We sell small toys online, direct to parents. We need a pocket-sized toy robot that follows a black marker line on white paper, packed with a pen.

1. It follows a hand-drawn line 4 to 10 mm wide through curves, crossings and right-angle corners. If it loses the line, it finds one again by itself.
2. It runs at 100 mm/s or more on a straight, with fresh batteries.
3. One set of batteries lasts 1.5 hours. They are a type that any shop sells, and putting them in the wrong way round does no harm.
4. It looks like a friendly figure: the head turns, the arms can be posed and stay put, and the eyes light up while it runs.
5. In any pose it stays within 105 mm high, 75 mm wide and 60 mm deep. It weighs no more than 60 g with batteries, so that it ships in a small parcel and falls lightly.
6. Children are rough with it. It withstands a 20 N push sideways on a hand, 30 N against the back of the head, and a 50 N pull on the battery cover.
7. Children will also push it along the table, up to 1 m/s, switched on or off. That must not damage it.
8. It arrives assembled and works straight from a plain carton. Dead or broken toys on arrival are our main cause of returns.
9. It meets EN 71-1 and EN 62115 for age six and up. The battery cover opens only with a tool, and its fastener can't get lost. Hair must not get into the drive.
10. We plan 300,000 a year. This is a cheap product, so parts cost and assembly time matter more than finish.

Processes, materials and suppliers are open.

---

**What the line and the child ask for**

Two kinds of load matter. Driving is light: at about 50 g the toy weighs 0.5 N, and with a tenth of that as drag each of two wheels pushes 0.025 N. Handling is heavy: 20 to 50 N on small plastic pieces. So the drive is sized for speed and battery life, and the neck, shoulders and battery door for strength.

**Steering with two motors and no steering gear**

A driven axle with a steered front wheel also needs two motors, plus a pivot and a way to know its angle. Two driven wheels on one axis need only two identical gearboxes, one turned half round against the other. The tyres' centres are 37 mm apart, so stopping one wheel swings the toy about a point 18.5 mm from its middle, tight enough to try a right-angle corner.

The toy rests on both tyres and a rear roller, with the cells behind the axle. A front roller at the same height would make a fourth support and could lift a tyre off the paper. It therefore sits 0.7 mm clear and only stops the toy from tipping.

**Seeing a line of 4 to 10 mm**

Two pairs of infrared lamp and phototransistor straddle the line, 13.1 mm apart. Each looks through a black hood with a window 3.1 mm wide, whose inner edge is 6.55 − 1.55 = 5.0 mm from the middle. A centred 10 mm line just fits between the windows. A 4 mm line can drift 3 mm before one sees it.

The hoods end 1.4 mm above the paper. If the toy rocks onto its front roller, their front edge drops by 0.7 × 21/18 = 0.8 mm and still clears by 0.6 mm.

**Cells that fit the mass limit**

Two AAA cells weigh about 23 g. Four LR44 button cells weigh 7.6 g. On a toy estimated at 48 g, AAA cells would bring it to 63 g, over the limit.

The toy draws about 40 mA. One pair of button cells would have to give all of it and would last 30 mAh / 40 mA = 0.75 h at best. Two pairs in parallel, each giving 20 mA at 3 V, last 2 × 30 / 40 = 1.5 h. The 30 mAh is an estimate; the rated 110 mAh needs a far smaller current.

Plus and minus signs are sunk in the bays, and each pair has its own Schottky diode, so a reversed or spent pair can't be charged by the other. Button cells are dangerous to swallow, which makes the door a safety part.

**Gearing that clears the paper**

A 6 mm coreless motor turns at about 10,300 rpm under running load. A 17 mm wheel covers 53.4 mm a turn, so 75.6:1 gives 136 rpm and 121 mm/s.

Three stages would need about 4.2:1 each, or 42 teeth against 10. At module 0.3 such a gear on the axle has a tip radius of 6.5 mm. With running room and wall, the case would reach within 0.7 mm of the paper, through the base plate. Four stages (three of 10:30, one of 10:28) keep the case radius there at 5.7 mm, and its underside just reaches the pan's floor, 2.8 mm up.

Torque is ample. At its rated 25 mA the motor gives 1.9 mN·m/A × 0.025 × 75.6 × 0.65 = 2.3 mN·m at the wheel, against 0.2 mN·m of drag. At the 6 mN·m peak the tyre would push 0.7 N while it carries only a quarter of a newton, so it slips first.

The gears are moulded acetal. The three cluster gears of each box run on 1 mm steel pins, and the 1.5 mm steel axle turns in greased holes of case and lid. The ABS case is closed, which keeps hair out; the 0.1 mm gap between lid and wheel hub is to be tested with hair.

**Pushed by hand, the motors become generators**

At 1 m/s the wheel turns at 118 rad/s and the motor at 8,900 rad/s, which makes 17 V. Zener diodes of 5.1 V across the motors keep the supply under 6 V. The motors then brake and the tyres skid. There is no slip clutch. By estimate the teeth bear about 6 N of a hand on the wheels, which is still to be tested. A child can lean on the toy with 20 N, so before release each drive needs a slip clutch, which adds parts and assembly time.

**A body split front and rear**

A left and right split would run a seam down the chest and leave each shoulder hole whole, so every arm would need its own fastener. Split through axle, shoulders and neck, the two shells trap the arm pegs, the neck's flange and the base plate as they close. Four screws from behind hold the two shells together.

At this volume the shells are injection-moulded ABS with 1.4 mm walls. The head is split the same way with 1.2 mm walls and three screws. A smoked polycarbonate visor hides two blue lamps in a black carrier.

**Neck and shoulders that hold a pose**

Plastic rubbing on plastic wears loose. At each pivot an O-ring of 1 mm cord sits in a gland 0.82 mm deep, and its 18% squeeze gives the friction.

The neck is one ABS tube, 6.5 mm across and hollow for the lamp wires. A push of 30 N at the head's centre acts 19 mm above the upper neck bearing in the body: 570 N·mm on a section modulus of 26 mm³ is 22 MPa, about half of ABS's yield. Near the crown, 34 mm up, it would be 39 MPa, close to yield, so the post must be thicker. The foot bears again in a shelf lower in the body. Wings on the flange stop the head at 45° each way, which saves the wires.

Each arm is a hollow paddle with a cemented cover that carries the 5.5 mm shoulder peg. A push of 20 N at 20 mm from the axis gives 400 N·mm on 16 mm³, or 25 MPa.

**A door that keeps its screw**

The door hooks under a ledge on one side and has one screw on the other. A 50 N pull beside the hook puts about 41 N on a tongue 9 mm wide and 1.5 mm thick. At the door's middle, 50 × 31 / 4 = 390 N·mm, against 240 for the pull beside the hook, takes its rib near yield, so that must be thicker too. The screw has a thin waist and a push-on washer, so it backs out of the shell but stays in the door. A ribbon in each bay lifts the cells out.

**Wires, boards and assembly**

The main board stands upright behind the gearboxes and carries the slide switch, which is reached from below. Sensors, cells, eyes and both motors plug into it, so nothing is soldered in the filled shell. Five plugs cost more than solder joints but save time and faults. The wires of cells and eyes have loops, so that they can be plugged in with the chassis held in front of the shell.

1. Build both drives: motor, pins, gears, axle, lid, then wheel.
2. Fit rollers, hoods, drives and boards on the base plate.
3. Close the head round visor, lamps and neck.
4. Press the contacts into the rear shell, lay in the head, plug in and slide in the chassis, and add the arms.
5. Close the front shell, drive four screws, load the cells, hook in the door, drive its screw and run a test loop.

For service, a parent opens only the door. Four screws open the body.

**Check against the brief**

1. Line following: to be tested. A 10 mm line leaves no slack between the windows, so the hoods may have to move apart, and corners sharper than a right angle are likely to be overshot and found again. Both sensors see white on a centred line and when lost, so a search routine, not in the model yet, must tell the two apart.
2. Speed: 121 mm/s worked out, to be tested on paper.
3. Battery life: 1.5 h worked out with no reserve, to be tested; if it falls short, the toy must draw less. Battery type: met, LR44. Reversed cells: covered by the diodes, to be tested.
4. Head, arms and eyes: met in layout (head 45° each way, lamps on with the switch). How long the rings hold a pose is to be tested.
5. Size: met, at 92 high (105 allowed), 66 wide over hanging hands, the widest pose (75), and 50 mm deep (60). Mass: estimated at 48 g. A count by pieces comes nearer 54 g, still under 60 g. To be weighed.
6. Handling loads: neck and peg work at 22 and 25 MPa, the root of the door's tongue at about 19 MPa and the door's rib at about 30. Post and rib must be thicker for the worst positions, and the notches at the fillets of peg (0.4 mm) and tongue (0.2 mm) worked out. To be tested on whole toys, cement joints included.
7. Pushing by hand: voltage is held. The gear teeth are the weak spot and are to be tested. Not met as drawn, since a firm hand exceeds the 6 N they bear.
8. Arrival in a plain carton: to be tested. Neither carton nor pen is drawn so far.
9. Safety standards: the door needs a screwdriver, its screw is captive and the gears are enclosed. Both standards are to be tested.
10. Cost: not costed. Four gear stages a side, 18 screws and five plugs are a lot for a cheap toy, and two slip clutches come on top. Both drives already share one set of parts, so that saving is spent, and the toy must be costed with its clutches before release.

design.py (build123d, millimetres) builds the pieces and their assembly, and ends with product, the parts list, where each made piece names the folder of its shop programs. Its other words: bodies: what moves as one, the first standing still; joins: how the copies of a body hold; joints: a tree, each at 0 in the pose drawn; flexible: thin and springy; stops: copies that meet at the end of a range; couples: gears, screws, belts and cables; rolls: how it runs on the floor; cables: drawn only; order: each copy with the way it comes from, and how far; show: about six seconds of the product at work; along: threaded on before the wire is fixed; yearly: how many are made in a year; spec: the ratings, loads, sizes and flows of such a product; turn: leaves its place by turning; lead: screwed in along its way; drives: what moves each axis. Part 1 of 2:

FILE: design.py
"""Line-following toy robot. It faces -x, its left hand is at -y; axle, shoulders, neck and seams lie in x = 0."""
import functools
import math

from build123d import *


FRONT, REAR = -1, 1
LEFT, RIGHT = -1, 1
DRAFT, PIN_DRAFT, LEAD_IN = 0.6, 0.8, 0.3
CORNER_R, ROOT_R, TIGHT_R = 0.6, 0.5, 0.3  # inside corners: between walls, at the roots of webs, and close under a gear
LOW = (Align.CENTER, Align.CENTER, Align.MIN)

# Body: a bell of full ovals. For each profile: size at the skirt, taper, and how late it turns into the dome.
SKIRT_Z, BELL_TOP, DOME = 4, 60, 3
BELL_SIDE = (27.3, 0.18, 3.4)
BELL_DEPTH = {FRONT: (25.5, 0.17, 3.1), REAR: (24.7, 0.21, 2.5)}
BELL_FULLNESS = {FRONT: 2.5, REAR: 2.7}
SKIRT_R = 1.5
WALL = 1.4
BULGE_Y, BULGE_R, BULGE_Z, BULGE_CROWN, BULGE_EDGE, BULGE_BLEND = 28.7, 12.6, 10.5, 1.4, 4, 2
PANEL_STEP = 0.3
PANEL_EDGE = {FRONT: [(8.1, 62), (8, 55), (7.2, 47), (5.8, 39), (3.8, 31.5), (0, 27.8)],
              REAR: [(8.1, 62), (8.1, 57), (7.7, 54), (6.7, 50.5), (4.4, 46), (0, 43.4)]}
CHANNEL_W, CHANNEL_DROP, CHANNEL_R = 7.6, 2.7, 0.4
CHANNEL_END = {FRONT: 49.7, REAR: 48.3}
BODY_SCREWS = [(hand * y, z) for y, z in ((13, 49.3), (25.2, 11)) for hand in (LEFT, RIGHT)]
WELL_FLOOR = 1.5
RIM_TABS = (27, 37, 55.5)
LIP_W, LIP_TOP = 3.2, 5.1

# Battery door and cell bays. AG13 cell: IEC 60086 LR44, 11.6 x 5.4.
CELL_D, CELL_H, CELL_Z = 11.6, 5.4, 35.7
CELL_X = 8
DOOR_LEFT, DOOR_TOP_RIGHT, DOOR_LOW_RIGHT, DOOR_H, DOOR_T, DOOR_GAP = -14, 16.5, 21.5, 14.4, 1.3, 0.2
DOOR_SCREW_Y, DOOR_SEAT_X, DOOR_BOSS_X = 16, 15.1, 14
# The door's screw backs right out of the shell before its thread reaches the washer that keeps it in the door
DOOR_SCREW_D, DOOR_SCREW_L, DOOR_SCREW_WAIST, KEEPER_D, KEEPER_T = 1.7, 10, 5.8, 3.6, 0.2
TONGUE_W, TONGUE_L, TONGUE_T, LEDGE_X, LEDGE_LEAN = 9, 1.6, 1.5, 15.3, 17
DOOR_SWING, DOOR_BEVEL = 10, 15  # it swings out about its left edge, which lifts the loose screw clear, and then slides off the ledge
BAY_H, BAY_END, BAY_WALL, DIVIDER_T, SIGN_L, SIGN_W = 11.9, 12.9, 1.1, 1.2, 2.4, 0.6
BAY_FLOOR, DIVIDER_TOP = CELL_X - CELL_D / 2 - 0.1, CELL_X + 3.4
CONTACT_T, CONTACT_W, CONTACT_L, BARB, TAIL_W, TAIL_L, TAIL_SLOT = 0.2, 8, 9.9, 0.2, 2, 3.6, 2.4
GROOVE_L, GROOVE_DEEP = 3.4, 0.5  # each end contact is pressed into two grooves, in which its barbs bite
SADDLE_W, SADDLE_R, SADDLE_GRIP = 5, 0.25, 0.04
CELL_START = (DIVIDER_T - SADDLE_GRIP) / 2 + CONTACT_T
# A conical spring on the cells' axis, 1.1 N/mm: 2.3 N on a pair 10.8 long, 1.4 N on one of 10; pressed flat, its wire has 770 MPa
SPRING_WIRE, SPRING_D, SPRING_TIP_D, SPRING_TURNS, SPRING_END_TURNS, SPRING_FREE = 0.4, 6.6, 1.8, 4, 0.75, 3.2
SPRING_FITTED = BAY_END - CONTACT_T - CELL_START - 2 * CELL_H
RIBBON_W, RIBBON_T, RIBBON_WRAP, RIBBON_TAIL = 5, 0.1, 215, 110  # a black ribbon lifts the cells out

# Head and neck
HEAD_Z, HEAD_R, HEAD_H, HEAD_WALL = 76, 18.25, 15.5, 1.2
EAR_D, EAR_Y, EAR_EYE = 10.8, 19.1, 5.4
HORN_Y, HORN_Z, HORN_LEAN, HORN_TIP, HORN_BLEND = 10.4, 13.3, 27, 0.7, 1.5
VISOR_W, VISOR_H, VISOR_APEX, VISOR_SEAT, VISOR_PROUD = 10.2, 4.55, 10, 1.1, 0.15
EYE_Y, PUPIL_D, MASK_D, MASK_RISE = 6.1, 5, 8.8, 0.2
POST_Y, POST_D, POST_END, PAD_X, SOCKET_X = 12, 3.1, -8, -6.8, -10.4
LUG_END, LUG_Y, LUG_T, LUG_W, LUG_PLAY = -5.6, -15.2, 1, 1.6, 0.35  # the visor is gated on a lug behind its left end, which also lets it in one way up only
CARRIER_END = 14.2  # the eye carrier's ends are flat, and leave room for that lug and for its own gate
HEAD_SCREWS = [(0, 9.4), (-9, -6.7), (9, -6.7)]
SPIGOT_D, SPIGOT_L, HEAD_WELL_FLOOR = 3.6, 0.8, 2.1
NECK_D = 6.5
NECK_BORE, FLANGE_D, FLANGE_Z, FLANGE_T = 2.6, 10, 53.3, 1.5
SHELF_Z, SHELF_T, KEY_W, KEY_H, KEY_PLAY = -9.8, 1.2, 8.7, 3.9, 0.1  # the post's key sits in a shelf of the head
NECK_TURN, WING_R, STOP_W, HOOK_T, HOOK_LIP_Y = 45, 6.6, 2, 1.2, 4.2
FOOT_BEARING_Z, POST_FOOT = 49, 48.5  # the post bears a second time, 8 under the body's top
PIVOT_PLAY = 0.2
HOOK_Y, ROOF_Z = WING_R + 0.6, FLANGE_Z + FLANGE_T + 0.15
CORD, GLAND_H, GLAND_W = 1, 0.82, 1.2  # an O-ring, squeezed by 18%, holds the pose of the neck and of each arm

# Arms, about the shoulder axis: y along the arm, z outward from the body's skin
SHOULDER_Z, SHOULDER_TILT = 44, 21
ARM_UP, ARM_DOWN, ARM_TOP_W, HAND_W = 5.6, 21, 7.4, 15.4
ARM_GAP, ARM_TOP_Z, HAND_Z, ARM_RIM, ARM_WALL = 0.3, 4.3, 6, 1.3, 1.1
ARM_POSE = {LEFT: 4, RIGHT: 112}
COVER_T, COVER_LEDGE, COVER_RIB, ARM_PEG_D, ARM_PEG_Y = 1.4, 0.6, 1.5, 1.6, -15.5
PEG_D, PEG_L, PEG_HEAD, PEG_HEAD_T, PEG_COLLAR, PEG_BORE = 5.5, 3.6, 7.6, 1.5, 6.8, 2
SEAT_L, SEAT_LAND = 3.4, 1  # the seat bears on both sides of the ring

# Base plate
PLATE_Z, PLATE_TOP, RIM_TOP = 4.3, 5.4, 6.5
PAN_X, PAN_Y, PAN_Z, PAN_T = 11.7, 13.9, 1.8, 1
ROLLER_D, ROLLER_W, ROLLER_PIN, ROLLER_X = 5.6, 3.2, 6, 18
ROLLER_GATE_R = 1.6  # the well of its gate
ROLLER_LIFT = 0.7  # it rests on the rear roller; the front one stays clear, so that both tyres always bear
ROLLERS = [(FRONT * ROLLER_X, ROLLER_D / 2 + ROLLER_LIFT), (REAR * ROLLER_X, ROLLER_D / 2)]
SENSOR_X, SENSOR_Y, SENSOR_PITCH, HOOD_W, HOOD_Z = -16.3, 6.55, 4, 5.3, 1.4
HOOD_BORE, SCREEN_Z = 3.1, 3.3  # the screen between lamp and receiver ends just under their lenses
SENSOR_BOARD_L, SENSOR_BOARD_W, SENSOR_BOARD_T, SENSOR_BOARD_Z, SENSOR_SCREW_Y = 28, 7.6, 1, 8.6, 12
SENSOR_WIRES = [(1.4, y) for y in (-2.85, -0.95, 0.95, 2.85)]
LED_D, LED_PITCH = 3, 2.54

# Main board, upright: x across the robot, y up from the base plate
MAIN_X, MAIN_T, MAIN_W, MAIN_H, MAIN_EAR_W, MAIN_EAR_H, MAIN_SCREW_Y = 12.5, 1.2, 27.4, 22.2, 30, 5, 16.9
PLUG_PITCH, SOCKET_H, SOCKET_PIN, SOCKET_ROW = 1.25, 4.2, 3.2, 20.3  # 1.25 mm PicoBlade-type header
# Ways and place of each lead's socket. Eyes and motors are plugged too, so that nothing is soldered in the shell
SOCKETS = {"eyes": (2, -11.4), "right motor": (2, -6.6), "sensors": (4, -0.6), "cells": (3, 6), "left motor": (2, 11.4)}
SWITCH_AT, SWITCH_L, SWITCH_W, SWITCH_THROW = (-8.5, 2.7), 8.6, 4.4, 2  # SK12D07
SWITCH_PINS, SWITCH_LUGS = (-2, 0, 2), (-4.1, 4.1)

# Gearbox, about its axle: x to the rear, y up, z outward from the robot's middle. Gearing 3 x 3 x 3 x 2.8 = 75.6
AXLE_Z, AXLE_D, AXLE_FROM, AXLE_TO = 8.5, 1.5, 5, 20.6
AXLE_END_D = 1.3  # under the wheel; with its knurl it is 1.45, and passes through the lid's bearing of 1.6
MODULE, SHIFT, BACKLASH = 0.3, 0.35, 0.05
PINION_TEETH, WHEEL_TEETH, OUTPUT_TEETH = 10, 30, 28
STAGE_GAP, LAST_GAP = MODULE * (PINION_TEETH + WHEEL_TEETH) / 2, MODULE * (PINION_TEETH + OUTPUT_TEETH) / 2
MAIN_PIN_WAY, SIDE_PIN_WAY, MOTOR_WAY = 104, 38, 118.5
MAIN_PIN = Vector(LAST_GAP, 0).rotate(Axis.Z, MAIN_PIN_WAY)
SIDE_PIN = MAIN_PIN + Vector(STAGE_GAP, 0).rotate(Axis.Z, SIDE_PIN_WAY)
MOTOR_AT = MAIN_PIN + Vector(STAGE_GAP, 0).rotate(Axis.Z, MOTOR_WAY)
GEAR_FACE, CLUSTER_L, OUTPUT_L, PINION_L, HUB_D, HUB_L = 0.9, 2.6, 1.2, 2, 2.4, 0.15
GATE_R, GATE_WELL_D, GATE_WELL = 2.7, 1.7, 0.3  # the gate's pip stays sunk in a well, off the faces that bear
RUN_PLAY, END_PLAY, SEAT_PLAY = 0.1, 0.2, 0.04
CASE_BACK, CASE_FLOOR, CASE_RIM, LID_T, CASE_DRAFT = 5.6, 6.85, 12.6, 1.1, 1
FIRST_Z, SECOND_Z, THIRD_Z, OUTPUT_Z, PINION_Z = 7, 8.3, 9.65, 11.1, 6.6
PIN_D = 1
GEAR_PINS = {"main": (MAIN_PIN, 3.7, 10, FIRST_Z, THIRD_Z), "side": (SIDE_PIN, 6.4, 6, SECOND_Z, SECOND_Z)}  # place, foot, length, lowest and highest gear
TUBE_R, WHEEL_ROOM = 4.25, 4.9
GEAR_ROOMS = [(Vector(0, 0), 4.6, 5.7), (MAIN_PIN, WHEEL_ROOM, 6.05), (SIDE_PIN, WHEEL_ROOM, 6.05), (MOTOR_AT, 2.3, 3.6)]  # centre, inner and outer radius
# One peg locates the lid, one clocks it in a slot, and a thinner one is only cemented; the case alone locates the gear pins
LID_PEGS = {"close": Vector(5.7, 3), "slot": Vector(-1.4, 14), "thin": Vector(-6.3, 1.2)}
LID_PEG_D, LID_BOSS_D, PEG_FLOAT, PIN_TIP_PLAY = 1.4, 3.2, 0.25, 0.16
LID_BOSSES = [(at, LID_BOSS_D + (PEG_FLOAT if kind == "slot" else 0)) for kind, at in LID_PEGS.items()]
MOTOR_D, MOTOR_L, MOTOR_FACE, MOTOR_SHAFT, TAIL_BOARD, MOTOR_SEAT, TUBE_END = 6, 10, 6.1, 0.8, 0.5, 2.8, 0.8
FOOT_X, FOOT_Z = (-5.8, -0.3), (1, 12.5)
TAB_X, TAB_EDGES, TAB_T = -10.2, (-12.3, -1.3), 1.45  # a driver's sleeve of 4.5 reaches both screws
TAB_SCREWS = (-1.5, 10.5)  # the outer one, which takes the wheel's load
WHEEL_D, WHEEL_FROM, WHEEL_W, RIM_D, WHEEL_FLANGE, TYRE_W, TYRE_RIBS = 17, 14.3, 7.3, 14.4, 1.3, 5.8, 60
WHEEL_SLOT = WHEEL_D + 0.8
SHAFT_PRESS, PIN_PRESS, TYRE_STRETCH = 0.02, 0.01, 0.4  # motor shaft, axle and roller pin grip by knurls that stand above these fits; the gear pins are trapped by the lid


def rise(length, angle=DRAFT):
    return length * math.tan(math.radians(angle))


def rod(start, way, length, d, draft=0):
    """A round of diameter d at its start, which grows by the draft along its way."""
    plane = Plane(start, z_dir=way)
    if draft:
        return Solid.make_cone(d / 2, d / 2 + rise(length, draft), length, plane)
    return Solid.make_cylinder(d / 2, length, plane)


def bore(mouth, way, depth, d):
    """A hole with a lead-in at its mouth."""
    return rod(mouth, way, depth, d) + rod(mouth, way, LEAD_IN, d + 2 * LEAD_IN, -45)


def bar(start, way, length, w, h, draft=0, across=(0, 1, 0)):
    """A bar, w across and h high at its start, which grows by the draft along its way."""
    plane, grow = Plane(start, x_dir=across, z_dir=way), rise(length, draft)
    corner = Plane(plane.from_local_coords((-w / 2, h / 2, 0)), x_dir=plane.x_dir, z_dir=-plane.y_dir)
    return Solid.make_wedge(w, length, h, -grow, -grow, w + grow, h + grow, corner)


def rib(side, y0, y1, z0, z1, start=0):
    """A drafted rib that runs from the seam out to a shell's wall."""
    return bar((side * start, (y0 + y1) / 2, (z0 + z1) / 2), (side, 0, 0), 28, abs(y1 - y0), z1 - z0, DRAFT)


def tab_face(z):
    """Half the thickness of the gearbox's screw tabs, which taper both ways from the case's back."""
    return TAB_T / 2 - rise(abs(z - CASE_BACK), CASE_DRAFT)


def half_space(side, start=0):
    return bar((side * start, 0, 40), (side, 0, 0), 80, 200, 200)


# ---------------------------------------------------------------- body

def bell_size(profile, z, inset=0, drop=0):
    size, taper, late = profile
    t = max(z - SKIRT_Z, 0) / (BELL_TOP - inset - drop - SKIRT_Z)
    return (size * (1 - taper * t) - inset) * (1 - t ** late) ** (1 / DOME)


def bell_section(side, z, inset=0, drop=0):
    """One shell's outline at height z. It leans in from the seam for draft, and runs a little past the seam."""
    w, depth, n = bell_size(BELL_SIDE, z, inset, drop), bell_size(BELL_DEPTH[side], z, inset, drop), BELL_FULLNESS[side]
    lean = 0.02 * depth * min(BELL_SIDE[0] / w, 4)
    points = [Vector(-side * 0.19 * depth, w + 0.19 * lean, z)]
    for k in range(9):
        s, c = math.sin(k * math.pi / 16), math.cos(k * math.pi / 16)
        r = (s ** n + abs(c) ** n) ** (-1 / n)
        points.append(Vector(side * depth * r * s, (w - lean * r * s) * r * c, z))
    points += [Vector(p.X, -p.Y, z) for p in points[-2::-1]]
    return Wire([Edge.make_spline(points, parameters=list(range(len(points)))), Edge.make_line(points[-1], points[0])])


@functools.cache
def bell(side, inset=0, drop=0):
    """Half of the bell, inset under its skin, with its top lowered by drop."""
    foot, top = SKIRT_Z - 1, BELL_TOP - inset - drop
    heights = [top - (top - foot) * (1 - 0.955 * k / 17) ** 2.5 for k in range(18)]
    return Solid.make_loft([bell_section(side, z, inset, drop) for z in heights]) & half_space(side)


def skin_plane(side, y, z):
    """The plane that touches the bell at y, z."""
    def spot(y, z):
        n = BELL_FULLNESS[side]
        return Vector(side * bell_size(BELL_DEPTH[side], z) * (1 - abs(y / bell_size(BELL_SIDE, z)) ** n) ** (1 / n), y, z)
    across, up = spot(y + 0.5, z) - spot(y - 0.5, z), spot(y, z + 0.5) - spot(y, z - 0.5)
    return Plane(spot(y, z), x_dir=across, z_dir=across.cross(up) * side)


def seam_plane(hand, z, inset=0, tilt=None):
    """At the seam's height z: its z points out of the wall, its y up along it."""
    if tilt is None:
        tilt = math.degrees(math.atan(bell_size(BELL_SIDE, z - 0.5, inset) - bell_size(BELL_SIDE, z + 0.5, inset)))
    out = (0, hand * math.cos(math.radians(tilt)), math.sin(math.radians(tilt)))
    return Plane((0, hand * bell_size(BELL_SIDE, z, inset), z), x_dir=(-hand, 0, 0), z_dir=out)


SHOULDERS = {hand: seam_plane(hand, SHOULDER_Z, tilt=SHOULDER_TILT) for hand in (LEFT, RIGHT)}
# The ledge under which the door hooks leans as the back does, and is parallel to the way in which the door slides out.
LEDGE = Plane((LEDGE_X, DOOR_LEFT, CELL_Z), x_dir=(0, 1, 0), z_dir=Vector(1, 0, 0).rotate(Axis.Y, -LEDGE_LEAN))


def under_ledge(depth=0):
    return rod(LEDGE.offset(-depth).origin, -LEDGE.z_dir, 30, 60)


@functools.cache
def bulges(side, inset=0):
    """One shell's half of the two arches beside the wheels."""
    y, r = BULGE_Y - inset, BULGE_R - inset
    with BuildPart() as arch:
        with BuildSketch(Plane.XY.offset(BULGE_Z)) as profile:
            with BuildLine():
                crown = TangentArc((0, y), (side * (r - 0.8), y - BULGE_CROWN), tangent=(side, -0.04))
                Polyline(crown @ 1, (side * (r + 1.2), 19), (0, 19), (0, y))
            make_face()
            fillet(profile.vertices().sort_by(Axis.Y)[-2], BULGE_EDGE - inset)
        revolve(profile.sketch, Axis((0, 0, BULGE_Z), (0, -side, 0)), 90)
        extrude(profile.sketch, BULGE_Z - SKIRT_Z + 1, dir=(0, 0, -1))
        mirror(about=Plane.XZ)
    return arch.part


def below(side, z):
    """All under height z, which rises from the seam by the draft."""
    return bar((-side, 0, z - 5 - rise(1)), (side, 0, 0), 40, 80, 10, DRAFT)


def panel_cutter(side):
    """The V of chest or back."""
    with BuildPart() as cutter:
        for x, grow in ((0, -0.15), (27, 0.15)):
            edge = [(y + grow, z) for y, z in PANEL_EDGE[side][:-1]]
            tip = (0, PANEL_EDGE[side][-1][1] - grow)
            with BuildSketch(Plane.YZ.offset(side * x)):
                with BuildLine():
                    v = Spline(*edge, tip, *[(-y, z) for y, z in edge[::-1]], tangents=((0, -1), (0, 1)))
                    Line(v @ 1, v @ 0)
                make_face()
        loft(ruled=True)
    return cutter.part


def channel_cutter(side, grow=0):
    """The round-ended channel in which the neck stands."""
    with BuildPart() as cutter:
        for x, w in ((-1, CHANNEL_W + 2 * grow), (26, CHANNEL_W + 2 * grow + 2 * rise(27))):
            with BuildSketch(Plane.YZ.offset(side * x)):
                with Locations((0, CHANNEL_END[side] + CHANNEL_W / 2 + 8)):
                    SlotCenterToCenter(16, w, rotation=90)
        loft(ruled=True)
    return cutter.part


def door_cutter(grow, start=6):
    """The door's outline, grown all round, from x = start to the rear."""
    z0, z1 = CELL_Z - DOOR_H / 2, CELL_Z + DOOR_H / 2
    with BuildPart() as cutter:
        with BuildSketch(Plane.YZ.offset(start)) as outline:
            Polygon((DOOR_LEFT, z0), (DOOR_LOW_RIGHT, z0), (DOOR_TOP_RIGHT, z1), (DOOR_LEFT, z1), align=None)
            offset(amount=grow + 0.5, kind=Kind.INTERSECTION)
            offset(amount=-0.5, kind=Kind.INTERSECTION)
            fillet(outline.vertices(), 0.9 + grow)
        extrude(amount=20)
    return cutter.part


@functools.cache
def body_skin(side):
    """One body shell as a solid, with all that is sunk into its outside."""
    with BuildPart() as skin:
        add(bell(side))
        add(bulges(side))
        creases = [e for e in skin.edges(Select.NEW) if e.center().Z > SKIRT_Z and abs(e.center().X) > 0.1]
        fillet(creases, BULGE_BLEND)
        add(below(side, SKIRT_Z), mode=Mode.SUBTRACT)
        fillet([e for e in skin.faces().sort_by(Axis.Z)[0].edges() if abs(e.center().X) > 0.1], SKIRT_R)
        add(panel_cutter(side) - bell(side, PANEL_STEP), mode=Mode.SUBTRACT)
        add(channel_cutter(side) - bell(side, 0.1, CHANNEL_DROP), mode=Mode.SUBTRACT)
        fillet([e for e in skin.edges(Select.LAST) if e.length > CHANNEL_W + 1], CHANNEL_R)
        if side == REAR:
            add([rod((WELL_FLOOR, y, z), (1, 0, 0), 20, 3.95, DRAFT) for y, z in BODY_SCREWS], mode=Mode.SUBTRACT)
            add(door_cutter(0) - bell(REAR, DOOR_T), mode=Mode.SUBTRACT)
            # the door's seat is sunk at the hook's end, where the door swings and slides
            add((door_cutter(0) & bar((6, DOOR_LEFT, CELL_Z), (1, 0, 0), 20, 9, 20, DRAFT)) - bell(REAR, DOOR_T).moved(Pos(-0.6, 0, 0)), mode=Mode.SUBTRACT)
            add(cell_bays(), mode=Mode.SUBTRACT)
    return skin.part


def hook_room():
    """Room for the root of the door's tongue, flush with the edge of the ledge."""
    return (door_cutter(0) & bar((9, DOOR_LEFT, CELL_Z), (1, 0, 0), 14, 5.8, TONGUE_W + 0.8, DRAFT)) - under_ledge(TONGUE_T + 0.4)


def cell_bays():
    """Two bays for two cells each, plus toward the divider, with the contacts' pockets and the seats of the door."""
    back, ahead = (1, 0, 0), (-1, 0, 0)
    with BuildPart() as bays:
        add(bar((BAY_FLOOR, 0, CELL_Z), back, 20, 2 * BAY_END - 2, BAY_H, DRAFT))
        fillet(bays.edges() - bays.edges().group_by(Axis.X)[-1], CORNER_R)
        pockets = bar((BAY_FLOOR, 0, CELL_Z), back, 20, 2 * BAY_END, CONTACT_W, DRAFT)
        lips = [bar((BAY_FLOOR, 0, CELL_Z + way * CONTACT_W / 2), back, GROOVE_L, 2 * (BAY_END - CONTACT_T), 2 * GROOVE_DEEP, -DRAFT) for way in (-1, 1)]
        add(pockets - lips)
        add(bar((BAY_FLOOR, 0, CELL_Z), back, DIVIDER_TOP - BAY_FLOOR, DIVIDER_T, 14, -DRAFT), mode=Mode.SUBTRACT)
        # plus and minus signs, sunk into the floor on either side of each ribbon
        for hand in (LEFT, RIGHT):
            plus, minus = hand * (CELL_START + 1.6), hand * (CELL_START + 2 * CELL_H - 1.4)
            for y, w, h in ((plus, SIGN_L, SIGN_W), (plus, SIGN_W, SIGN_L), (minus, SIGN_L, SIGN_W)):
                add(bar((BAY_FLOOR, y, CELL_Z + 3), ahead, 0.2, w, h, -10))
        # the screw's seat: door boss, washer, room for the thread as it backs out, pilot hole
        seat, waist = (DOOR_BOSS_X, DOOR_SCREW_Y, CELL_Z), DOOR_SCREW_WAIST - (DOOR_SEAT_X - DOOR_BOSS_X) - 0.1
        add(rod(seat, back, 8, 5.6))
        add(bar((DOOR_BOSS_X, DOOR_SCREW_Y - 2.5, CELL_Z), back, 8, 4, 4.4))
        add([rod(seat, ahead, KEEPER_T + 0.1, KEEPER_D + 0.3), rod(seat, ahead, waist, 2.9, -PIN_DRAFT)])
        add(bore((DOOR_BOSS_X - waist, DOOR_SCREW_Y, CELL_Z), ahead, DOOR_SCREW_L - DOOR_SCREW_WAIST + 0.7, 1.35))
        add(hook_room())
    return bays.part


@functools.cache
def body_fittings(side):
    """Bosses, ribs and hooks, run out past the wall."""
    way = (side, 0, 0)
    with BuildPart() as fit:
        add(channel_cutter(side, 2.1) - bell(side, WALL, CHANNEL_DROP))
        # roof, stop and hooks round the neck's flange, the shelf for the post's foot, and the shoulders' seats
        add(rib(side, -FLANGE_D / 2 - 0.4, FLANGE_D / 2 + 0.4, ROOF_Z, 62))
        add(rib(side, -STOP_W / 2, STOP_W / 2, FLANGE_Z, 62, FLANGE_D / 2 + PIVOT_PLAY))
        add(rib(side, -HOOK_LIP_Y - 0.9, HOOK_LIP_Y + 0.9, FOOT_BEARING_Z, FOOT_BEARING_Z + 1))
        for hand in (LEFT, RIGHT):
            add(rib(side, hand * HOOK_Y, hand * (HOOK_Y + HOOK_T), FLANGE_Z - HOOK_T - 0.15, 62))
            add(rib(side, hand * HOOK_LIP_Y, hand * (HOOK_LIP_Y + 0.9), FOOT_BEARING_Z, FLANGE_Z - 0.5))
            add(rib(side, hand * HOOK_LIP_Y, hand * (HOOK_Y + 0.5), FLANGE_Z - HOOK_T - 0.1, FLANGE_Z - 0.1))
            seat = SHOULDERS[hand]
            add(bar(seat.origin, way, 18, PEG_HEAD + 1.4, 2 * SEAT_L, DRAFT, seat.y_dir))
        for y, z in BODY_SCREWS:
            add(rod((0, y, z), way, 22, 5.9 if side == REAR else 4.2, DRAFT))
            if z < BULGE_Z + 5:
                add(rib(side, math.copysign(abs(y) - 0.2, y), math.copysign(30, y), RIM_TOP + 0.2, z))
            else:
                add(rib(side, y - 0.45, y + 0.45, z, 62))
        add(rib(side, -6, 6, RIM_TOP + 0.15, RIM_TOP + 1.05, BELL_DEPTH[side][0] - 3.2))
        if side == REAR:
            add(door_cutter(1.2, 9) - bell(REAR, DOOR_T + 1.1))
            holder = rib(REAR, -BAY_END - BAY_WALL, BAY_END + BAY_WALL, CELL_Z - BAY_H / 2 - BAY_WALL, CELL_Z + BAY_H / 2 + BAY_WALL, BAY_FLOOR - BAY_WALL)
            add(holder.fillet(CORNER_R + BAY_WALL, holder.edges().group_by(Axis.X)[0].filter_by(Axis.Y)))
            add(rod((DOOR_SEAT_X - DOOR_SCREW_L - 1.6, DOOR_SCREW_Y, CELL_Z), way, 16, 4.6, DRAFT))
            add(rod((DOOR_BOSS_X - 1.2, DOOR_SCREW_Y, CELL_Z), way, 8, 7.4, DRAFT))
    return fit.part


@functools.cache
def rim_tabs():
    """Ribs of the rear shell, which reach past the seam and locate the front one."""
    with BuildPart() as tabs:
        for hand in (LEFT, RIGHT):
            for z in RIM_TABS:
                wall = seam_plane(hand, z, WALL)
                add(bar(wall.from_local_coords((hand * 1.5, 0, -1.05)), (1, 0, 0), 14, 0.9, 1.7, DRAFT, wall.y_dir))
                add(bar(wall.from_local_coords((0, 0, 0)), (1, 0, 0), 12, 0.9 + 2 * rise(1.5), 1, DRAFT, wall.y_dir))
    return tabs.part


@functools.cache
def body_room(side):
    """The hollow of one body shell with its openings."""
    way = (side, 0, 0)
    with BuildPart() as room:
        add(bell(side, WALL))
        add(bulges(side, WALL))
        add(below(side, LIP_TOP), mode=Mode.SUBTRACT)
        add(body_fittings(side), mode=Mode.SUBTRACT)
        if side == REAR:
            add(rim_tabs(), mode=Mode.SUBTRACT)
        add(Solid.extrude(Face(bell_section(side, SKIRT_Z - 2, LIP_W)), (0, 0, 4)) & half_space(side))
        # bores of neck and shoulders, each with the gland of its ring
        add((rod((0, 0, ROOF_Z - 0.5), (0, 0, 1), 6, NECK_D + PIVOT_PLAY) + rod((0, 0, ROOF_Z - 0.5), (0, 0, 1), 0.5 + GLAND_W, NECK_D + 2 * GLAND_H)) & half_space(side))
        add(rod((0, 0, POST_FOOT), (0, 0, 1), 2, NECK_D + PIVOT_PLAY) & half_space(side))
        for seat in SHOULDERS.values():
            at = lambda z: seat.from_local_coords((0, 0, z))
            hole = bore(at(-SEAT_L - 0.05), seat.z_dir, SEAT_L, PEG_D + PIVOT_PLAY) + rod(at(-0.45), seat.z_dir, 1, PEG_D + PIVOT_PLAY, 45)
            add((hole + rod(at(SEAT_LAND - SEAT_L), seat.z_dir, GLAND_W, PEG_D + 2 * GLAND_H)) & half_space(side))
        if side == REAR:
            add(bar((0, DOOR_LEFT - TONGUE_L / 2 - 0.1, CELL_Z), way, 22, TONGUE_L + 0.8, TONGUE_W + 1.1, -DRAFT) & under_ledge())
            add([rod((0, y, z), way, WELL_FLOOR + 0.5, 2.2) for y, z in BODY_SCREWS])
            for y in (LEFT * (BAY_END - 0.5), CELL_START + 0.35, RIGHT * (BAY_END - 0.5)):
                add(bar((BAY_FLOOR - 2, y, CELL_Z), way, 2, 1, TAIL_SLOT))
        else:
            add([rod((0, y, z), way, 8.5 if z < BULGE_Z + 5 else 11, 1.68, -PIN_DRAFT) for y, z in BODY_SCREWS])
    return room.part


def make_front_shell():
    with BuildPart() as shell:
        add(body_skin(FRONT))
        add(body_room(FRONT), mode=Mode.SUBTRACT)
    return shell.part


def make_rear_shell():
    with BuildPart() as shell:
        add(body_skin(REAR))
        add(body_room(REAR), mode=Mode.SUBTRACT)
        add(rim_tabs() & half_space(FRONT))
    return shell.part


def door_hook():
    """The tongue that hooks under the shell's ledge, on a root that flares into the door"""
    top, low = -0.1, -0.1 - TONGUE_T
    section = [(-TONGUE_L, low), (1, low), (1.9, low + 0.9), (2.1, 1.3), (2.9, 2.1), (2.9, 4), (DOOR_GAP, 4), (DOOR_GAP, top), (LEAD_IN - TONGUE_L, top), (-TONGUE_L, top - LEAD_IN)]
    with BuildPart() as hook:
        with BuildSketch(Plane(LEDGE.origin, x_dir=LEDGE.x_dir, z_dir=-LEDGE.y_dir)) as profile:
            Polygon(*section, align=None)
            fillet(profile.vertices().sort_by_distance((DOOR_GAP, top, 0))[0], DOOR_GAP)
        extrude(amount=TONGUE_W, both=True)
        add(bar((11, DOOR_LEFT, CELL_Z), (1, 0, 0), 12, 10, TONGUE_W, DRAFT), mode=Mode.INTERSECT)
    return hook.part


def make_battery_door():
    with BuildPart() as door:
        add(door_cutter(-DOOR_GAP) - bell(REAR, DOOR_T))
        add(rod((DOOR_BOSS_X, DOOR_SCREW_Y, CELL_Z), (1, 0, 0), 6, 5.1))
        add(door_hook())
        # the rib that keeps the cells down runs from the hook through the boss behind the middle hole
        rib_x, rib_from, rib_to = CELL_X + CELL_D / 2 + 0.4, DOOR_LEFT + 1.5, BAY_END - 2.2
        add(bar((rib_x, (rib_from + rib_to) / 2, CELL_Z), (1, 0, 0), 8, rib_to - rib_from, 1.1, DRAFT))
        add(rod((rib_x, 0, CELL_Z), (1, 0, 0), 8, 4.6, DRAFT))
        add(bell(REAR), mode=Mode.INTERSECT)
        # the screw's end is bevelled underneath, so that it swings clear of the recess
        edge = Vector(0, DOOR_H, DOOR_LOW_RIGHT - DOOR_TOP_RIGHT).normalized()
        middle = Vector(DOOR_BOSS_X - 0.1, (DOOR_LOW_RIGHT + DOOR_TOP_RIGHT) / 2, CELL_Z) - edge * DOOR_GAP
        split(bisect_by=Plane(middle, z_dir=edge - Vector(rise(1, DOOR_BEVEL), 0, 0)), keep=Keep.BOTTOM)
        # a flat seat for the screw's washer, where the door's curve dips under its boss
        add(rod((DOOR_BOSS_X, DOOR_SCREW_Y, CELL_Z), (-1, 0, 0), 2, KEEPER_D + 2 * DOOR_GAP, PIN_DRAFT), mode=Mode.SUBTRACT)
        with Locations(Plane((DOOR_SEAT_X + 5, DOOR_SCREW_Y, CELL_Z), z_dir=(1, 0, 0))):
            CounterBoreHole(DOOR_SCREW_D / 2 + 0.1, 1.75, 5)
        with Locations(Plane((bell_size(BELL_DEPTH[REAR], CELL_Z) + 1, 0, CELL_Z), z_dir=(1, 0, 0))):
            CounterBoreHole(0.75, 1.4, 2.8)
    return door.part


# ---------------------------------------------------------------- head, about its centre

@functools.cache
def ball(side, inset=0):
    """Half of the head's flattened ball."""
    with BuildPart() as half:
        with BuildSketch(Plane.YZ):
            Ellipse(HEAD_R - inset, HEAD_H - inset)
            Rectangle(40, 40, align=(Align.MAX, Align.CENTER), mode=Mode.INTERSECT)
        revolve(axis=Axis((0, 0, 0), (0, 0, side)), revolution_arc=180)
    return half.part


@functools.cache
def visor_cutter(grow=0):
    """The visor's oval, on a cone so that its edge stands nearly square to the head."""
    with BuildPart() as cutter:
        for x in (-1, -20):
            with BuildSketch(Plane.YZ.offset(x)):
                Ellipse(VISOR_W * (1 - x / VISOR_APEX) + grow, VISOR_H * (1 - x / VISOR_APEX) + grow)
        loft(ruled=True)
    return cutter.part


def visor_recess():
    return visor_cutter() - ball(FRONT, VISOR_SEAT)


def half_turned(side, plane, outline, rounds=()):
    """Half of a round about the plane's y. outline: (radius, height); rounds: (corner, radius)."""
    with BuildPart() as turned:
        with BuildSketch(plane) as profile:
            Polygon(*outline, align=None)
            for corner, r in rounds:
                fillet(profile.vertices().sort_by_distance((*outline[corner], 0))[0], r)
        revolve(axis=Axis(plane.origin, plane.y_dir * (-side * plane.z_dir.X)), revolution_arc=180)
    return turned.part


def make_neck_post():
    """One tube from body to head, with two bearings in each. The ends of its flange's two wings meet the body's stops."""
    foot, flange, top, r, turn = POST_FOOT - HEAD_Z, FLANGE_Z - HEAD_Z, SHELF_Z + KEY_H / 2, NECK_D / 2, math.radians(NECK_TURN)
    apex = (STOP_W / 2 + 0.03) / math.sin(turn)
    with BuildPart() as post:
        with BuildSketch(Plane.YZ) as profile:
            roots = (r, flange), (r, flange + FLANGE_T)
            Polygon((0, foot), (r - LEAD_IN, foot), (r, foot + LEAD_IN), roots[0], (WING_R, flange + 0.06), (WING_R, flange + FLANGE_T - 0.06), roots[1],
                    (r, top - KEY_H + 0.5), (0, top - KEY_H + 0.5), align=None)
            fillet([profile.vertices().sort_by_distance((*root, 0))[0] for root in roots], 0.4)
        revolve(axis=Axis.Z)
        with BuildSketch(Plane.XY.offset(flange - 1)):
            for side in (FRONT, REAR):
                Polygon((-side * apex, 0), *[(side * (10 - apex), hand * side * 10 * math.tan(turn)) for hand in (LEFT, RIGHT)], align=None)
            Circle(FLANGE_D / 2, mode=Mode.SUBTRACT)
        extrude(amount=FLANGE_T + 2, dir=(0, 0, 1), mode=Mode.SUBTRACT)
        # the key, with a groove in each side for the head's shelf
        for side in (FRONT, REAR):
            add(bar((0, 0, SHELF_Z), (side, 0, 0), NECK_D / 2 + KEY_PLAY, KEY_W, KEY_H, -DRAFT))
            add([bar((0, hand * (NECK_D / 2 + 1), SHELF_Z), (side, 0, 0), NECK_D, 2, SHELF_T + KEY_PLAY, DRAFT) for hand in (LEFT, RIGHT)], mode=Mode.SUBTRACT)
        # the wires' way, with a lead-in from below
        add(rod((0, 0, top + 0.1), (0, 0, -1), top - foot + 1, NECK_BORE - 0.15, DRAFT), mode=Mode.SUBTRACT)
        add(rod((0, 0, foot + 0.5), (0, 0, -1), 0.6, NECK_BORE, 45), mode=Mode.SUBTRACT)
    return post.part


@functools.cache
def head_skin(side):
    r = EAR_D / 2
    with BuildPart() as skin:
        add(ball(side))
        for hand in (LEFT, RIGHT):
            ear = Plane((0, 0, 0), x_dir=(0, 0, 1), z_dir=(hand, 0, 0))
            add(half_turned(side, ear, [(0, 15), (r + 0.1, 15), (r - 0.05, EAR_Y - 0.15), (EAR_EYE / 2, EAR_Y), (EAR_EYE / 2 - 0.5, EAR_Y + 0.3), (0, EAR_Y + 0.42)], [(2, 0.7), (4, 1.2)]))
            horn = Plane((0, hand * HORN_Y, HORN_Z), x_dir=Vector(0, 1, 0).rotate(Axis.X, -hand * HORN_LEAN), z_dir=(1, 0, 0))
            add(half_turned(side, horn, [(0, -1.7), (2.6, -1.7), (0.55, HORN_TIP), (0, HORN_TIP + 0.05)], [(2, 0.7)]))
            fillet([e for e in skin.edges(Select.NEW) if abs(e.center().X) > 0.1], HORN_BLEND)
        if side == FRONT:
            add(visor_recess(), mode=Mode.SUBTRACT)
        else:
            add([rod((HEAD_WELL_FLOOR, y, z), (1, 0, 0), 18, 3.45, DRAFT) for y, z in HEAD_SCREWS], mode=Mode.SUBTRACT)
    return skin.part


def head_spigots():
    return [rod((0, y, z), (1, 0, 0), SPIGOT_L, SPIGOT_D) - rod((0, y, z), (1, 0, 0), SPIGOT_L, 1.44) for y, z in HEAD_SCREWS]


@functools.cache
def head_room(side):
    way = (side, 0, 0)
    with BuildPart() as room:
        add(ball(side, HEAD_WALL))
        for hand in (LEFT, RIGHT):
            ear = Plane((0, 0, 0), x_dir=(0, 0, 1), z_dir=(hand, 0, 0))
            add(half_turned(side, ear, [(0, 15), (EAR_D / 2 - HEAD_WALL, 15), (EAR_D / 2 - HEAD_WALL, EAR_Y - 1.3), (0, EAR_Y - 1)]))
        if side == FRONT:
            add(visor_cutter(1.5) - ball(FRONT, 2 * VISOR_SEAT), mode=Mode.SUBTRACT)
        add([rod((0, y, z), way, 18, SPIGOT_D if side == FRONT else 5.7, DRAFT) for y, z in HEAD_SCREWS], mode=Mode.SUBTRACT)
        # the post bears in the wall and in a shelf on two ribs, which also keeps it from turning and pulling out
        edge, hole = KEY_W / 2 + 0.3, (NECK_D + KEY_PLAY) / 2
        add(rib(side, -edge - 0.5, edge + 0.5, SHELF_Z - SHELF_T / 2, SHELF_Z + SHELF_T / 2), mode=Mode.SUBTRACT)
        add([rib(side, hand * edge, hand * (edge + 0.9), -HEAD_H, SHELF_Z + SHELF_T / 2) for hand in (LEFT, RIGHT)], mode=Mode.SUBTRACT)
        add(bar((0, 0, SHELF_Z), way, hole + KEY_PLAY, 2 * hole, SHELF_T + 0.6, -DRAFT))
        add(half_turned(side, Plane.YZ, [(0, -HEAD_H - 1), (hole, -HEAD_H - 1), (hole, -13), (0, -13)]))
        for y, z in HEAD_SCREWS:
            if side == FRONT:
                add(rod((0, y, z), way, 8, 1.44, -PIN_DRAFT))
            else:
                add([rod((0, y, z), way, SPIGOT_L, SPIGOT_D + 0.2), rod((0, y, z), way, HEAD_WELL_FLOOR + 0.5, 1.9)])
        if side == FRONT:
            for hand in (LEFT, RIGHT):
                add([rod((-10, hand * EYE_Y, 0), way, 9, PUPIL_D + 0.4), rod((-6, hand * POST_Y, 0), way, 9, POST_D + 0.3)])
            # the left post's hole runs out into a notch for the visor's lug
            notch = LUG_Y - LUG_T / 2 - LUG_PLAY
            add(bar((LUG_END + 2, (notch - POST_Y) / 2, 0), way, 10, -POST_Y - notch, LUG_W + 2 * LUG_PLAY, -DRAFT))
    return room.part


def make_front_head():
    with BuildPart() as shell:
        add(head_skin(FRONT))
        add(head_room(FRONT), mode=Mode.SUBTRACT)
        add(head_spigots())
    return shell.part


def make_rear_head():
    with BuildPart() as shell:
        add(head_skin(REAR))
        add(head_room(REAR), mode=Mode.SUBTRACT)
    return shell.part


def make_visor():
    """Smoked, so that the lamps glow through the pupils."""
    with BuildPart() as mask:
        with BuildSketch(Plane.YZ.offset(-10)) as goggles:
            SlotCenterToCenter(2 * EYE_Y + 2.4, MASK_D)
            with Locations((0, MASK_D / 2 + 1.3)):
                Circle(3, mode=Mode.SUBTRACT)
            fillet([v for v in goggles.vertices() if v.Y > 0 and abs(v.X) < 4], 4)
            with Locations((-EYE_Y, 0), (EYE_Y, 0)):
                Circle(PUPIL_D / 2, mode=Mode.SUBTRACT)
        extrude(amount=-10)
        add(ball(FRONT, -VISOR_PROUD - MASK_RISE), mode=Mode.INTERSECT)
    with BuildPart() as visor:
        add(ball(FRONT, -VISOR_PROUD))
        add(mask.part)
        add(visor_cutter(-0.1), mode=Mode.INTERSECT)
        posts = [rod((POST_END, hand * POST_Y, 0), (-1, 0, 0), 8, POST_D, DRAFT) for hand in (LEFT, RIGHT)]
        add(ball(FRONT, VISOR_SEAT) - posts, mode=Mode.SUBTRACT)
        add(bar((LUG_END, LUG_Y, 0), (-1, 0, 0), 3.5, LUG_T, LUG_W, DRAFT))
        add([rod((POST_END, hand * POST_Y, 0), (-1, 0, 0), 4.4, 1.1) for hand in (LEFT, RIGHT)], mode=Mode.SUBTRACT)
    return visor.part


def make_eye_carrier():
    with BuildPart() as carrier:
        add(visor_cutter(-1.9) - ball(FRONT, 2 * VISOR_SEAT + 1))
        for hand in (LEFT, RIGHT):
            add(rod((PAD_X, hand * POST_Y, 0), (-1, 0, 0), 8, 5.2, DRAFT))
            add(rod((SOCKET_X, hand * EYE_Y, 0), (-1, 0, 0), 6, 5, DRAFT))
        add(ball(FRONT, 2 * VISOR_SEAT), mode=Mode.INTERSECT)
        Box(2 * HEAD_R, 2 * CARRIER_END, 2 * HEAD_H, mode=Mode.INTERSECT)
        for hand in (LEFT, RIGHT):
            add(rod((POST_END + 0.1, hand * POST_Y, 0), (-1, 0, 0), 8, POST_D + 0.2, DRAFT), mode=Mode.SUBTRACT)
            add(rod((PAD_X, hand * POST_Y, 0), (-1, 0, 0), 2, 1.6), mode=Mode.SUBTRACT)
            add(rod((SOCKET_X, hand * EYE_Y, 0), (-1, 0, 0), 7, LED_D + 0.1), mode=Mode.SUBTRACT)
        add([rod((0, y, z), (-1, 0, 0), 17, SPIGOT_D + 0.8) for y, z in HEAD_SCREWS], mode=Mode.SUBTRACT)
    return carrier.part


# ---------------------------------------------------------------- arms

def arm_outline(inset=0):
    top, low, w0, w1 = ARM_UP - inset, inset - ARM_DOWN, ARM_TOP_W / 2 - inset, HAND_W / 2 - inset
    with BuildSketch() as outline:
        with BuildLine():
            Line((-w1, low), (w1, low))
            RadiusArc((w0, top), (w1, low), 100)
            Line((w0, top), (-w0, top))
            RadiusArc((-w1, low), (-w0, top), 100)
        make_face()
        fillet(outline.vertices().group_by(Axis.Y)[-1], 4 - inset)
        fillet(outline.vertices().group_by(Axis.Y)[0], 4 - inset)
    return outline.sketch


def arm_body(inset):
    """The paddle, thicker toward the hand, with its outer edge rounded."""
    back = Plane((0, ARM_UP, ARM_TOP_Z - inset), z_dir=(0, HAND_Z - ARM_TOP_Z, ARM_UP + ARM_DOWN))
    with BuildPart() as paddle:
        extrude(arm_outline(ARM_RIM + COVER_LEDGE if inset else 0).moved(Pos(0, 0, ARM_GAP)), HAND_Z + 1, dir=(0, 0, 1))
        split(bisect_by=back, keep=Keep.BOTTOM)
        fillet(paddle.faces().sort_by(Axis.Z)[-1].edges(), 1.3 if inset else 2.7)
    return paddle.part


def make_arm():
    """Its cover is cemented on a ledge all round, so that the two make a closed box."""
    with BuildPart() as arm:
        add(arm_body(0))
        fillet(arm.faces().sort_by(Axis.Z)[0].edges(), 0.9)
        add(arm_body(ARM_WALL) - rod((0, ARM_PEG_Y, ARM_GAP + COVER_T), (0, 0, 1), 5, 3.4, DRAFT), mode=Mode.SUBTRACT)
        extrude(arm_outline(ARM_RIM).moved(Pos(0, 0, ARM_GAP)), COVER_T, dir=(0, 0, 1), mode=Mode.SUBTRACT)
        add(bore((0, ARM_PEG_Y, ARM_GAP + COVER_T), (0, 0, 1), 2, ARM_PEG_D + SEAT_PLAY), mode=Mode.SUBTRACT)
    return arm.part

def make_arm_cover():
    inside, end, r = ARM_GAP + COVER_T, -PEG_L - PEG_HEAD_T, PEG_D / 2
    with BuildPart() as cover:
        extrude(arm_outline(ARM_RIM + 0.05).moved(Pos(0, 0, ARM_GAP)), COVER_T, dir=(0, 0, 1))
        with Locations((0, ARM_PEG_Y, inside)):
            Cylinder(ARM_PEG_D / 2, 1.7, align=LOW)
        chamfer(cover.edges().group_by(Axis.Z)[-1], LEAD_IN)
        # shoulder peg with its head and collar; it runs on through the cover as a hub
        with BuildSketch(Plane.XZ) as peg:
            Polygon((0, end), (PEG_HEAD / 2 - LEAD_IN, end), (PEG_HEAD / 2, end + LEAD_IN), (PEG_HEAD / 2, -PEG_L), (r, -PEG_L), (r, 0.06), (PEG_COLLAR / 2, 0.06),
                    (PEG_COLLAR / 2, ARM_GAP), (r - 0.2, ARM_GAP), (r - 0.2, inside), (r - 0.6, inside + COVER_RIB), (0, inside + COVER_RIB), align=None)
            fillet([peg.vertices().sort_by_distance((r, z, 0))[0] for z in (-PEG_L, 0.06)], 0.4)
        revolve(axis=Axis.Z)
        # the rib from the hub toward the hand
        add(bar((0, (ARM_PEG_Y + 2.2) / 2, inside), (0, 0, 1), COVER_RIB - 0.1, -ARM_PEG_Y - 2.2, 1.3, -2))
        add(rod((0, 0, inside + COVER_RIB), (0, 0, -1), inside + COVER_RIB - end - 1.2, PEG_BORE, -PIN_DRAFT), mode=Mode.SUBTRACT)
    return cover.part


# ---------------------------------------------------------------- chassis

def plate_outline(inset):
    """The skirt's outline at the base plate, inset."""
    with BuildSketch() as outline:
        for side in (FRONT, REAR):
            add(Face(bell_section(side, RIM_TOP, inset)).moved(Pos(0, 0, -RIM_TOP)) & half_space(side))
    return outline.sketch


def make_base_plate():
    """Its rim is trapped between the skirt's lip and the ribs of the two shells."""
    feet = [(hand * sum(FOOT_X) / -2, hand * sum(FOOT_Z) / 2) for hand in (LEFT, RIGHT)]
    with BuildPart() as base:
        extrude(plate_outline(LIP_W + 0.2).moved(Pos(0, 0, PLATE_Z)), PLATE_TOP - PLATE_Z, dir=(0, 0, 1))
        # the raised rim that slides into the shells
        with BuildSketch(Plane.XY.offset(PLATE_TOP)):
            add(plate_outline(WALL + 0.25))
            RectangleRounded(2 * (BULGE_R - 4.2), 2 * (BULGE_Y - WALL - 0.9), 3.5)
            add(plate_outline(LIP_W + 1.2), mode=Mode.SUBTRACT)
            Rectangle(WHEEL_SLOT, 2 * (WHEEL_FROM + WHEEL_W + 0.7), mode=Mode.SUBTRACT)
        extrude(amount=RIM_TOP - PLATE_TOP)
        # the pan under the gearboxes
        with Locations((0, 0, PAN_Z)):
            Box(2 * PAN_X, 2 * PAN_Y, PLATE_TOP - PAN_Z, align=LOW)
        with Locations((0, 0, PAN_Z + PAN_T)):
            Box(2 * (PAN_X - PAN_T), 2 * (PAN_Y - PAN_T), 3, align=LOW, mode=Mode.SUBTRACT)
            Box(WHEEL_SLOT, 2 * BULGE_Y, PLATE_TOP - PAN_Z - PAN_T, align=LOW, mode=Mode.SUBTRACT)
        with Locations(*feet):
            Box(FOOT_X[1] - FOOT_X[0] + 0.2, FOOT_Z[1] - FOOT_Z[0] + 0.2, 8, mode=Mode.SUBTRACT)
        # screw bosses: place, foot, top, outside, pilot, its depth
        for hand in (LEFT, RIGHT):
            for x, y, foot, top, d, pilot, depth in (
                    *[(-hand * TAB_X, hand * z, PAN_Z + PAN_T, AXLE_Z - tab_face(z), 3.4, 1.42, 4.4) for z in TAB_SCREWS],
                    (SENSOR_X, hand * SENSOR_SCREW_Y, PLATE_TOP, SENSOR_BOARD_Z, 3, 1.16, 3.5),
                    (MAIN_X + MAIN_T / 2, hand * MAIN_SCREW_Y, PLATE_TOP, PLATE_TOP + MAIN_EAR_H - 0.2, 3.4, 1.42, 5)):
                add(rod((x, y, top), (0, 0, -1), top - foot, d, PIN_DRAFT))
                add(rod((x, y, top), (0, 0, -1), depth, pilot, -PIN_DRAFT), mode=Mode.SUBTRACT)
            for x in (MAIN_X - 0.6, MAIN_X + MAIN_T + 0.6):
                add(bar((x, hand * (MAIN_SCREW_Y - 2.2), PLATE_TOP + MAIN_EAR_H - 0.6), (0, 0, -1), MAIN_EAR_H - 0.6, 3, 1, DRAFT))
        # forks of the two rollers
        for x, z in ROLLERS:
            with BuildSketch(Plane.XZ.offset(-ROLLER_PIN / 2 - 0.3)):
                with Locations((x, z)):
                    Circle(1.5)
                    Rectangle(3, PLATE_Z - z, align=(Align.CENTER, Align.MIN))
            extrude(amount=ROLLER_PIN + 0.6)
            with Locations((x, 0, 0)):
                Box(ROLLER_D + 0.8, ROLLER_W + 0.3, 16, mode=Mode.SUBTRACT)
            add(rod((x, -ROLLER_PIN / 2 - 0.3, z), (0, 1, 0), ROLLER_PIN + 0.6, PIN_D - PIN_PRESS), mode=Mode.SUBTRACT)
        # windows of the hoods and of the switch
        with BuildSketch(Plane.XY.offset(PLATE_Z)):
            with Locations((SENSOR_X, -SENSOR_Y), (SENSOR_X, SENSOR_Y)):
                SlotCenterToCenter(SENSOR_PITCH, HOOD_W + 0.2)
            with Locations((MAIN_X + MAIN_T + SWITCH_W / 2, SWITCH_AT[0])):
                RectangleRounded(2.8, 2.6 + SWITCH_THROW, 0.6)
        extrude(amount=3, mode=Mode.SUBTRACT)
    return base.part


def make_roller():
    with BuildPart() as roller:
        with BuildSketch(Plane.XZ):
            with BuildLine():
                crown = ThreePointArc((1.8, -ROLLER_W / 2), (ROLLER_D / 2, 0), (1.8, ROLLER_W / 2))
                Polyline(crown @ 1, ((PIN_D + RUN_PLAY) / 2, ROLLER_W / 2), ((PIN_D + RUN_PLAY) / 2, -ROLLER_W / 2), crown @ 0)
            make_face()
        revolve(axis=Axis.Z)
        add(rod((ROLLER_GATE_R, 0, ROLLER_W / 2 - GATE_WELL), (0, 0, 1), 1, 1.1, 10), mode=Mode.SUBTRACT)
    return roller.part


def make_roller_pin():
    """Knurled at the end that goes in last."""
    with BuildPart() as pin:
        Cylinder(PIN_D / 2, ROLLER_PIN, align=LOW)
        chamfer(pin.edges().filter_by(GeomType.CIRCLE), 0.15)
    return pin.part


def make_sensor_hood():
    top = SENSOR_BOARD_Z - 1
    with BuildPart() as hood:
        with BuildSketch(Plane.XY.offset(PLATE_TOP)):
            SlotCenterToCenter(SENSOR_PITCH, HOOD_W)
        extrude(amount=top - PLATE_TOP)
        extrude(hood.faces().sort_by(Axis.Z)[0], PLATE_TOP - HOOD_Z, taper=1)
        fillet(hood.edges().group_by(Axis.Z)[0], 0.4)
        with Locations((0, 0, PLATE_TOP)):
            Box(3, HOOD_W + 1.6, 1, align=LOW)
        with Locations((-SENSOR_PITCH / 2, 0, top), (SENSOR_PITCH / 2, 0, top)):
            Hole(HOOD_BORE / 2)
        # the chamber in which the lamp's light reaches the paper under the receiver
        with BuildSketch(Plane.XY.offset(HOOD_Z)):
            SlotCenterToCenter(SENSOR_PITCH, HOOD_BORE)
        extrude(amount=SCREEN_Z - HOOD_Z, mode=Mode.SUBTRACT)
    return hood.part


SENSOR_SPOTS = [(x, hand * SENSOR_Y) for hand in (LEFT, RIGHT) for x in (-SENSOR_PITCH / 2, SENSOR_PITCH / 2)]


def sensor_board_outline():
    x, y = SENSOR_BOARD_W / 2, SENSOR_BOARD_L / 2
    return [(x, -y + 1.5), (x, y - 1.5), (x - 1.5, y), (-x + 2, y), (-x, y - 3), (-x, -y + 3), (-x + 2, -y), (x - 1.5, -y)]


def make_sensor_board():
    with BuildPart() as board:
        with BuildSketch():
            Polygon(*sensor_board_outline(), align=None)
            with Locations((0, -SENSOR_SCREW_Y), (0, SENSOR_SCREW_Y)):
                Circle(0.8, mode=Mode.SUBTRACT)
            with Locations(*[(x, y + leg * LED_PITCH / 2) for x, y in SENSOR_SPOTS for leg in (-1, 1)]):
                Circle(0.45, mode=Mode.SUBTRACT)
            with Locations(*SENSOR_WIRES):
                Circle(0.35, mode=Mode.SUBTRACT)
        extrude(amount=SENSOR_BOARD_T)
    return board.part


def main_board_outline():
    right = [(MAIN_EAR_W / 2, 0), (MAIN_EAR_W / 2, MAIN_EAR_H), (MAIN_W / 2 + 0.3, MAIN_EAR_H), (MAIN_W / 2, MAIN_EAR_H + 0.6), (MAIN_W / 2, MAIN_H - 0.8), (MAIN_W / 2 - 0.8, MAIN_H)]
    return right + [(-x, y) for x, y in right[::-1]]


def socket_pins(ways):
    return [(k - (ways - 1) / 2) * PLUG_PITCH for k in range(ways)]


def make_main_board():
    with BuildPart() as board:
        with BuildSketch():
            Polygon(*main_board_outline(), align=None)
            with Locations(*[(x + pin, SOCKET_ROW) for ways, x in SOCKETS.values() for pin in socket_pins(ways)]):
                Circle(0.25, mode=Mode.SUBTRACT)
            with Locations(*[(SWITCH_AT[0] + pin, SWITCH_AT[1]) for pin in SWITCH_PINS]):
                Circle(0.45, mode=Mode.SUBTRACT)
            with Locations(*[(SWITCH_AT[0] + lug, SWITCH_AT[1]) for lug in SWITCH_LUGS]):
                Circle(0.65, mode=Mode.SUBTRACT)
        extrude(amount=MAIN_T)
    return board.part


# ---------------------------------------------------------------- drive

def gear_outline(teeth, shift):
    """Involute teeth of 20 degrees, the first one on +x."""
    pressure, pitch = math.radians(20), MODULE * teeth / 2
    base, root, tip = pitch * math.cos(pressure), pitch - MODULE * (1.25 - shift), pitch + MODULE * (0.95 + shift)
    involute = lambda a: math.tan(a) - a
    half = lambda r: (MODULE * (math.pi / 2 + 2 * shift * math.tan(pressure)) - BACKLASH) / (2 * pitch) + involute(pressure) - involute(math.acos(min(base / r, 1)))
    at = lambda r, a: (r * math.cos(a), r * math.sin(a))
    start, step = max(base, root), 2 * math.pi / teeth
    radii = (start, start + 0.4 * (tip - start), tip)
    with BuildSketch() as outline:
        with BuildLine():
            for a in (k * step for k in range(teeth)):
                for way in (-1, 1):
                    ThreePointArc(*[at(r, a + way * half(r)) for r in radii])
                    if start > root:
                        Line(at(root, a + way * half(root)), at(start, a + way * half(start)))
                Line(at(tip, a - half(tip)), at(tip, a + half(tip)))
                Line(at(root, a + half(root)), at(root, a + step - half(root)))
        make_face()
    return outline.sketch


def meshed(turn, teeth, way, mate_teeth):
    """The angle at which a mate, lying in that way from a gear, has its gap at the gear's tooth."""
    return way + 180 - (180 - (way - turn) * teeth) / mate_teeth


def make_motor_pinion():
    with BuildPart() as pinion:
        extrude(gear_outline(PINION_TEETH, SHIFT), PINION_L, dir=(0, 0, 1))
        Cylinder((MOTOR_SHAFT - SHAFT_PRESS) / 2, PINION_L, align=LOW, mode=Mode.SUBTRACT)
    return pinion.part


def make_cluster_gear():
    """It bears on a plain hub, which is smaller than the pinion's roots."""
    with BuildPart() as gear:
        Cylinder(HUB_D / 2, HUB_L, align=LOW)
        extrude(gear_outline(WHEEL_TEETH, -SHIFT).moved(Pos(0, 0, HUB_L)), GEAR_FACE, dir=(0, 0, 1))
        extrude(gear_outline(PINION_TEETH, SHIFT).moved(Pos(0, 0, HUB_L)), CLUSTER_L - HUB_L, dir=(0, 0, 1))
        add(bore((0, 0, 0), (0, 0, 1), CLUSTER_L, PIN_D + RUN_PLAY), mode=Mode.SUBTRACT)
        add(rod((GATE_R, 0, HUB_L), (0, 0, 1), GATE_WELL, GATE_WELL_D, -10), mode=Mode.SUBTRACT)
    return gear.part


def make_output_gear():
    with BuildPart() as gear:
        extrude(gear_outline(OUTPUT_TEETH, -SHIFT), OUTPUT_L, dir=(0, 0, 1))
        Cylinder((AXLE_D - SHAFT_PRESS) / 2, OUTPUT_L, align=LOW, mode=Mode.SUBTRACT)
        add(rod((GATE_R, 0, 0), (0, 0, 1), GATE_WELL, GATE_WELL_D, -10), mode=Mode.SUBTRACT)
    return gear.part


def axle_profile():
    r, end = AXLE_D / 2, AXLE_END_D / 2
    return [(0, AXLE_FROM), (r - LEAD_IN, AXLE_FROM), (r, AXLE_FROM + LEAD_IN), (r, WHEEL_FROM), (end, WHEEL_FROM + 0.25), (end, AXLE_TO - LEAD_IN), (end - 0.2, AXLE_TO), (0, AXLE_TO)]


def make_axle():
    """Knurled under the output gear, and under the wheel, where it is stepped down."""
    with BuildPart() as axle:
        with BuildSketch(Plane.XZ):
            Polygon(*axle_profile(), align=None)
        revolve(axis=Axis.Z)
    return axle.part
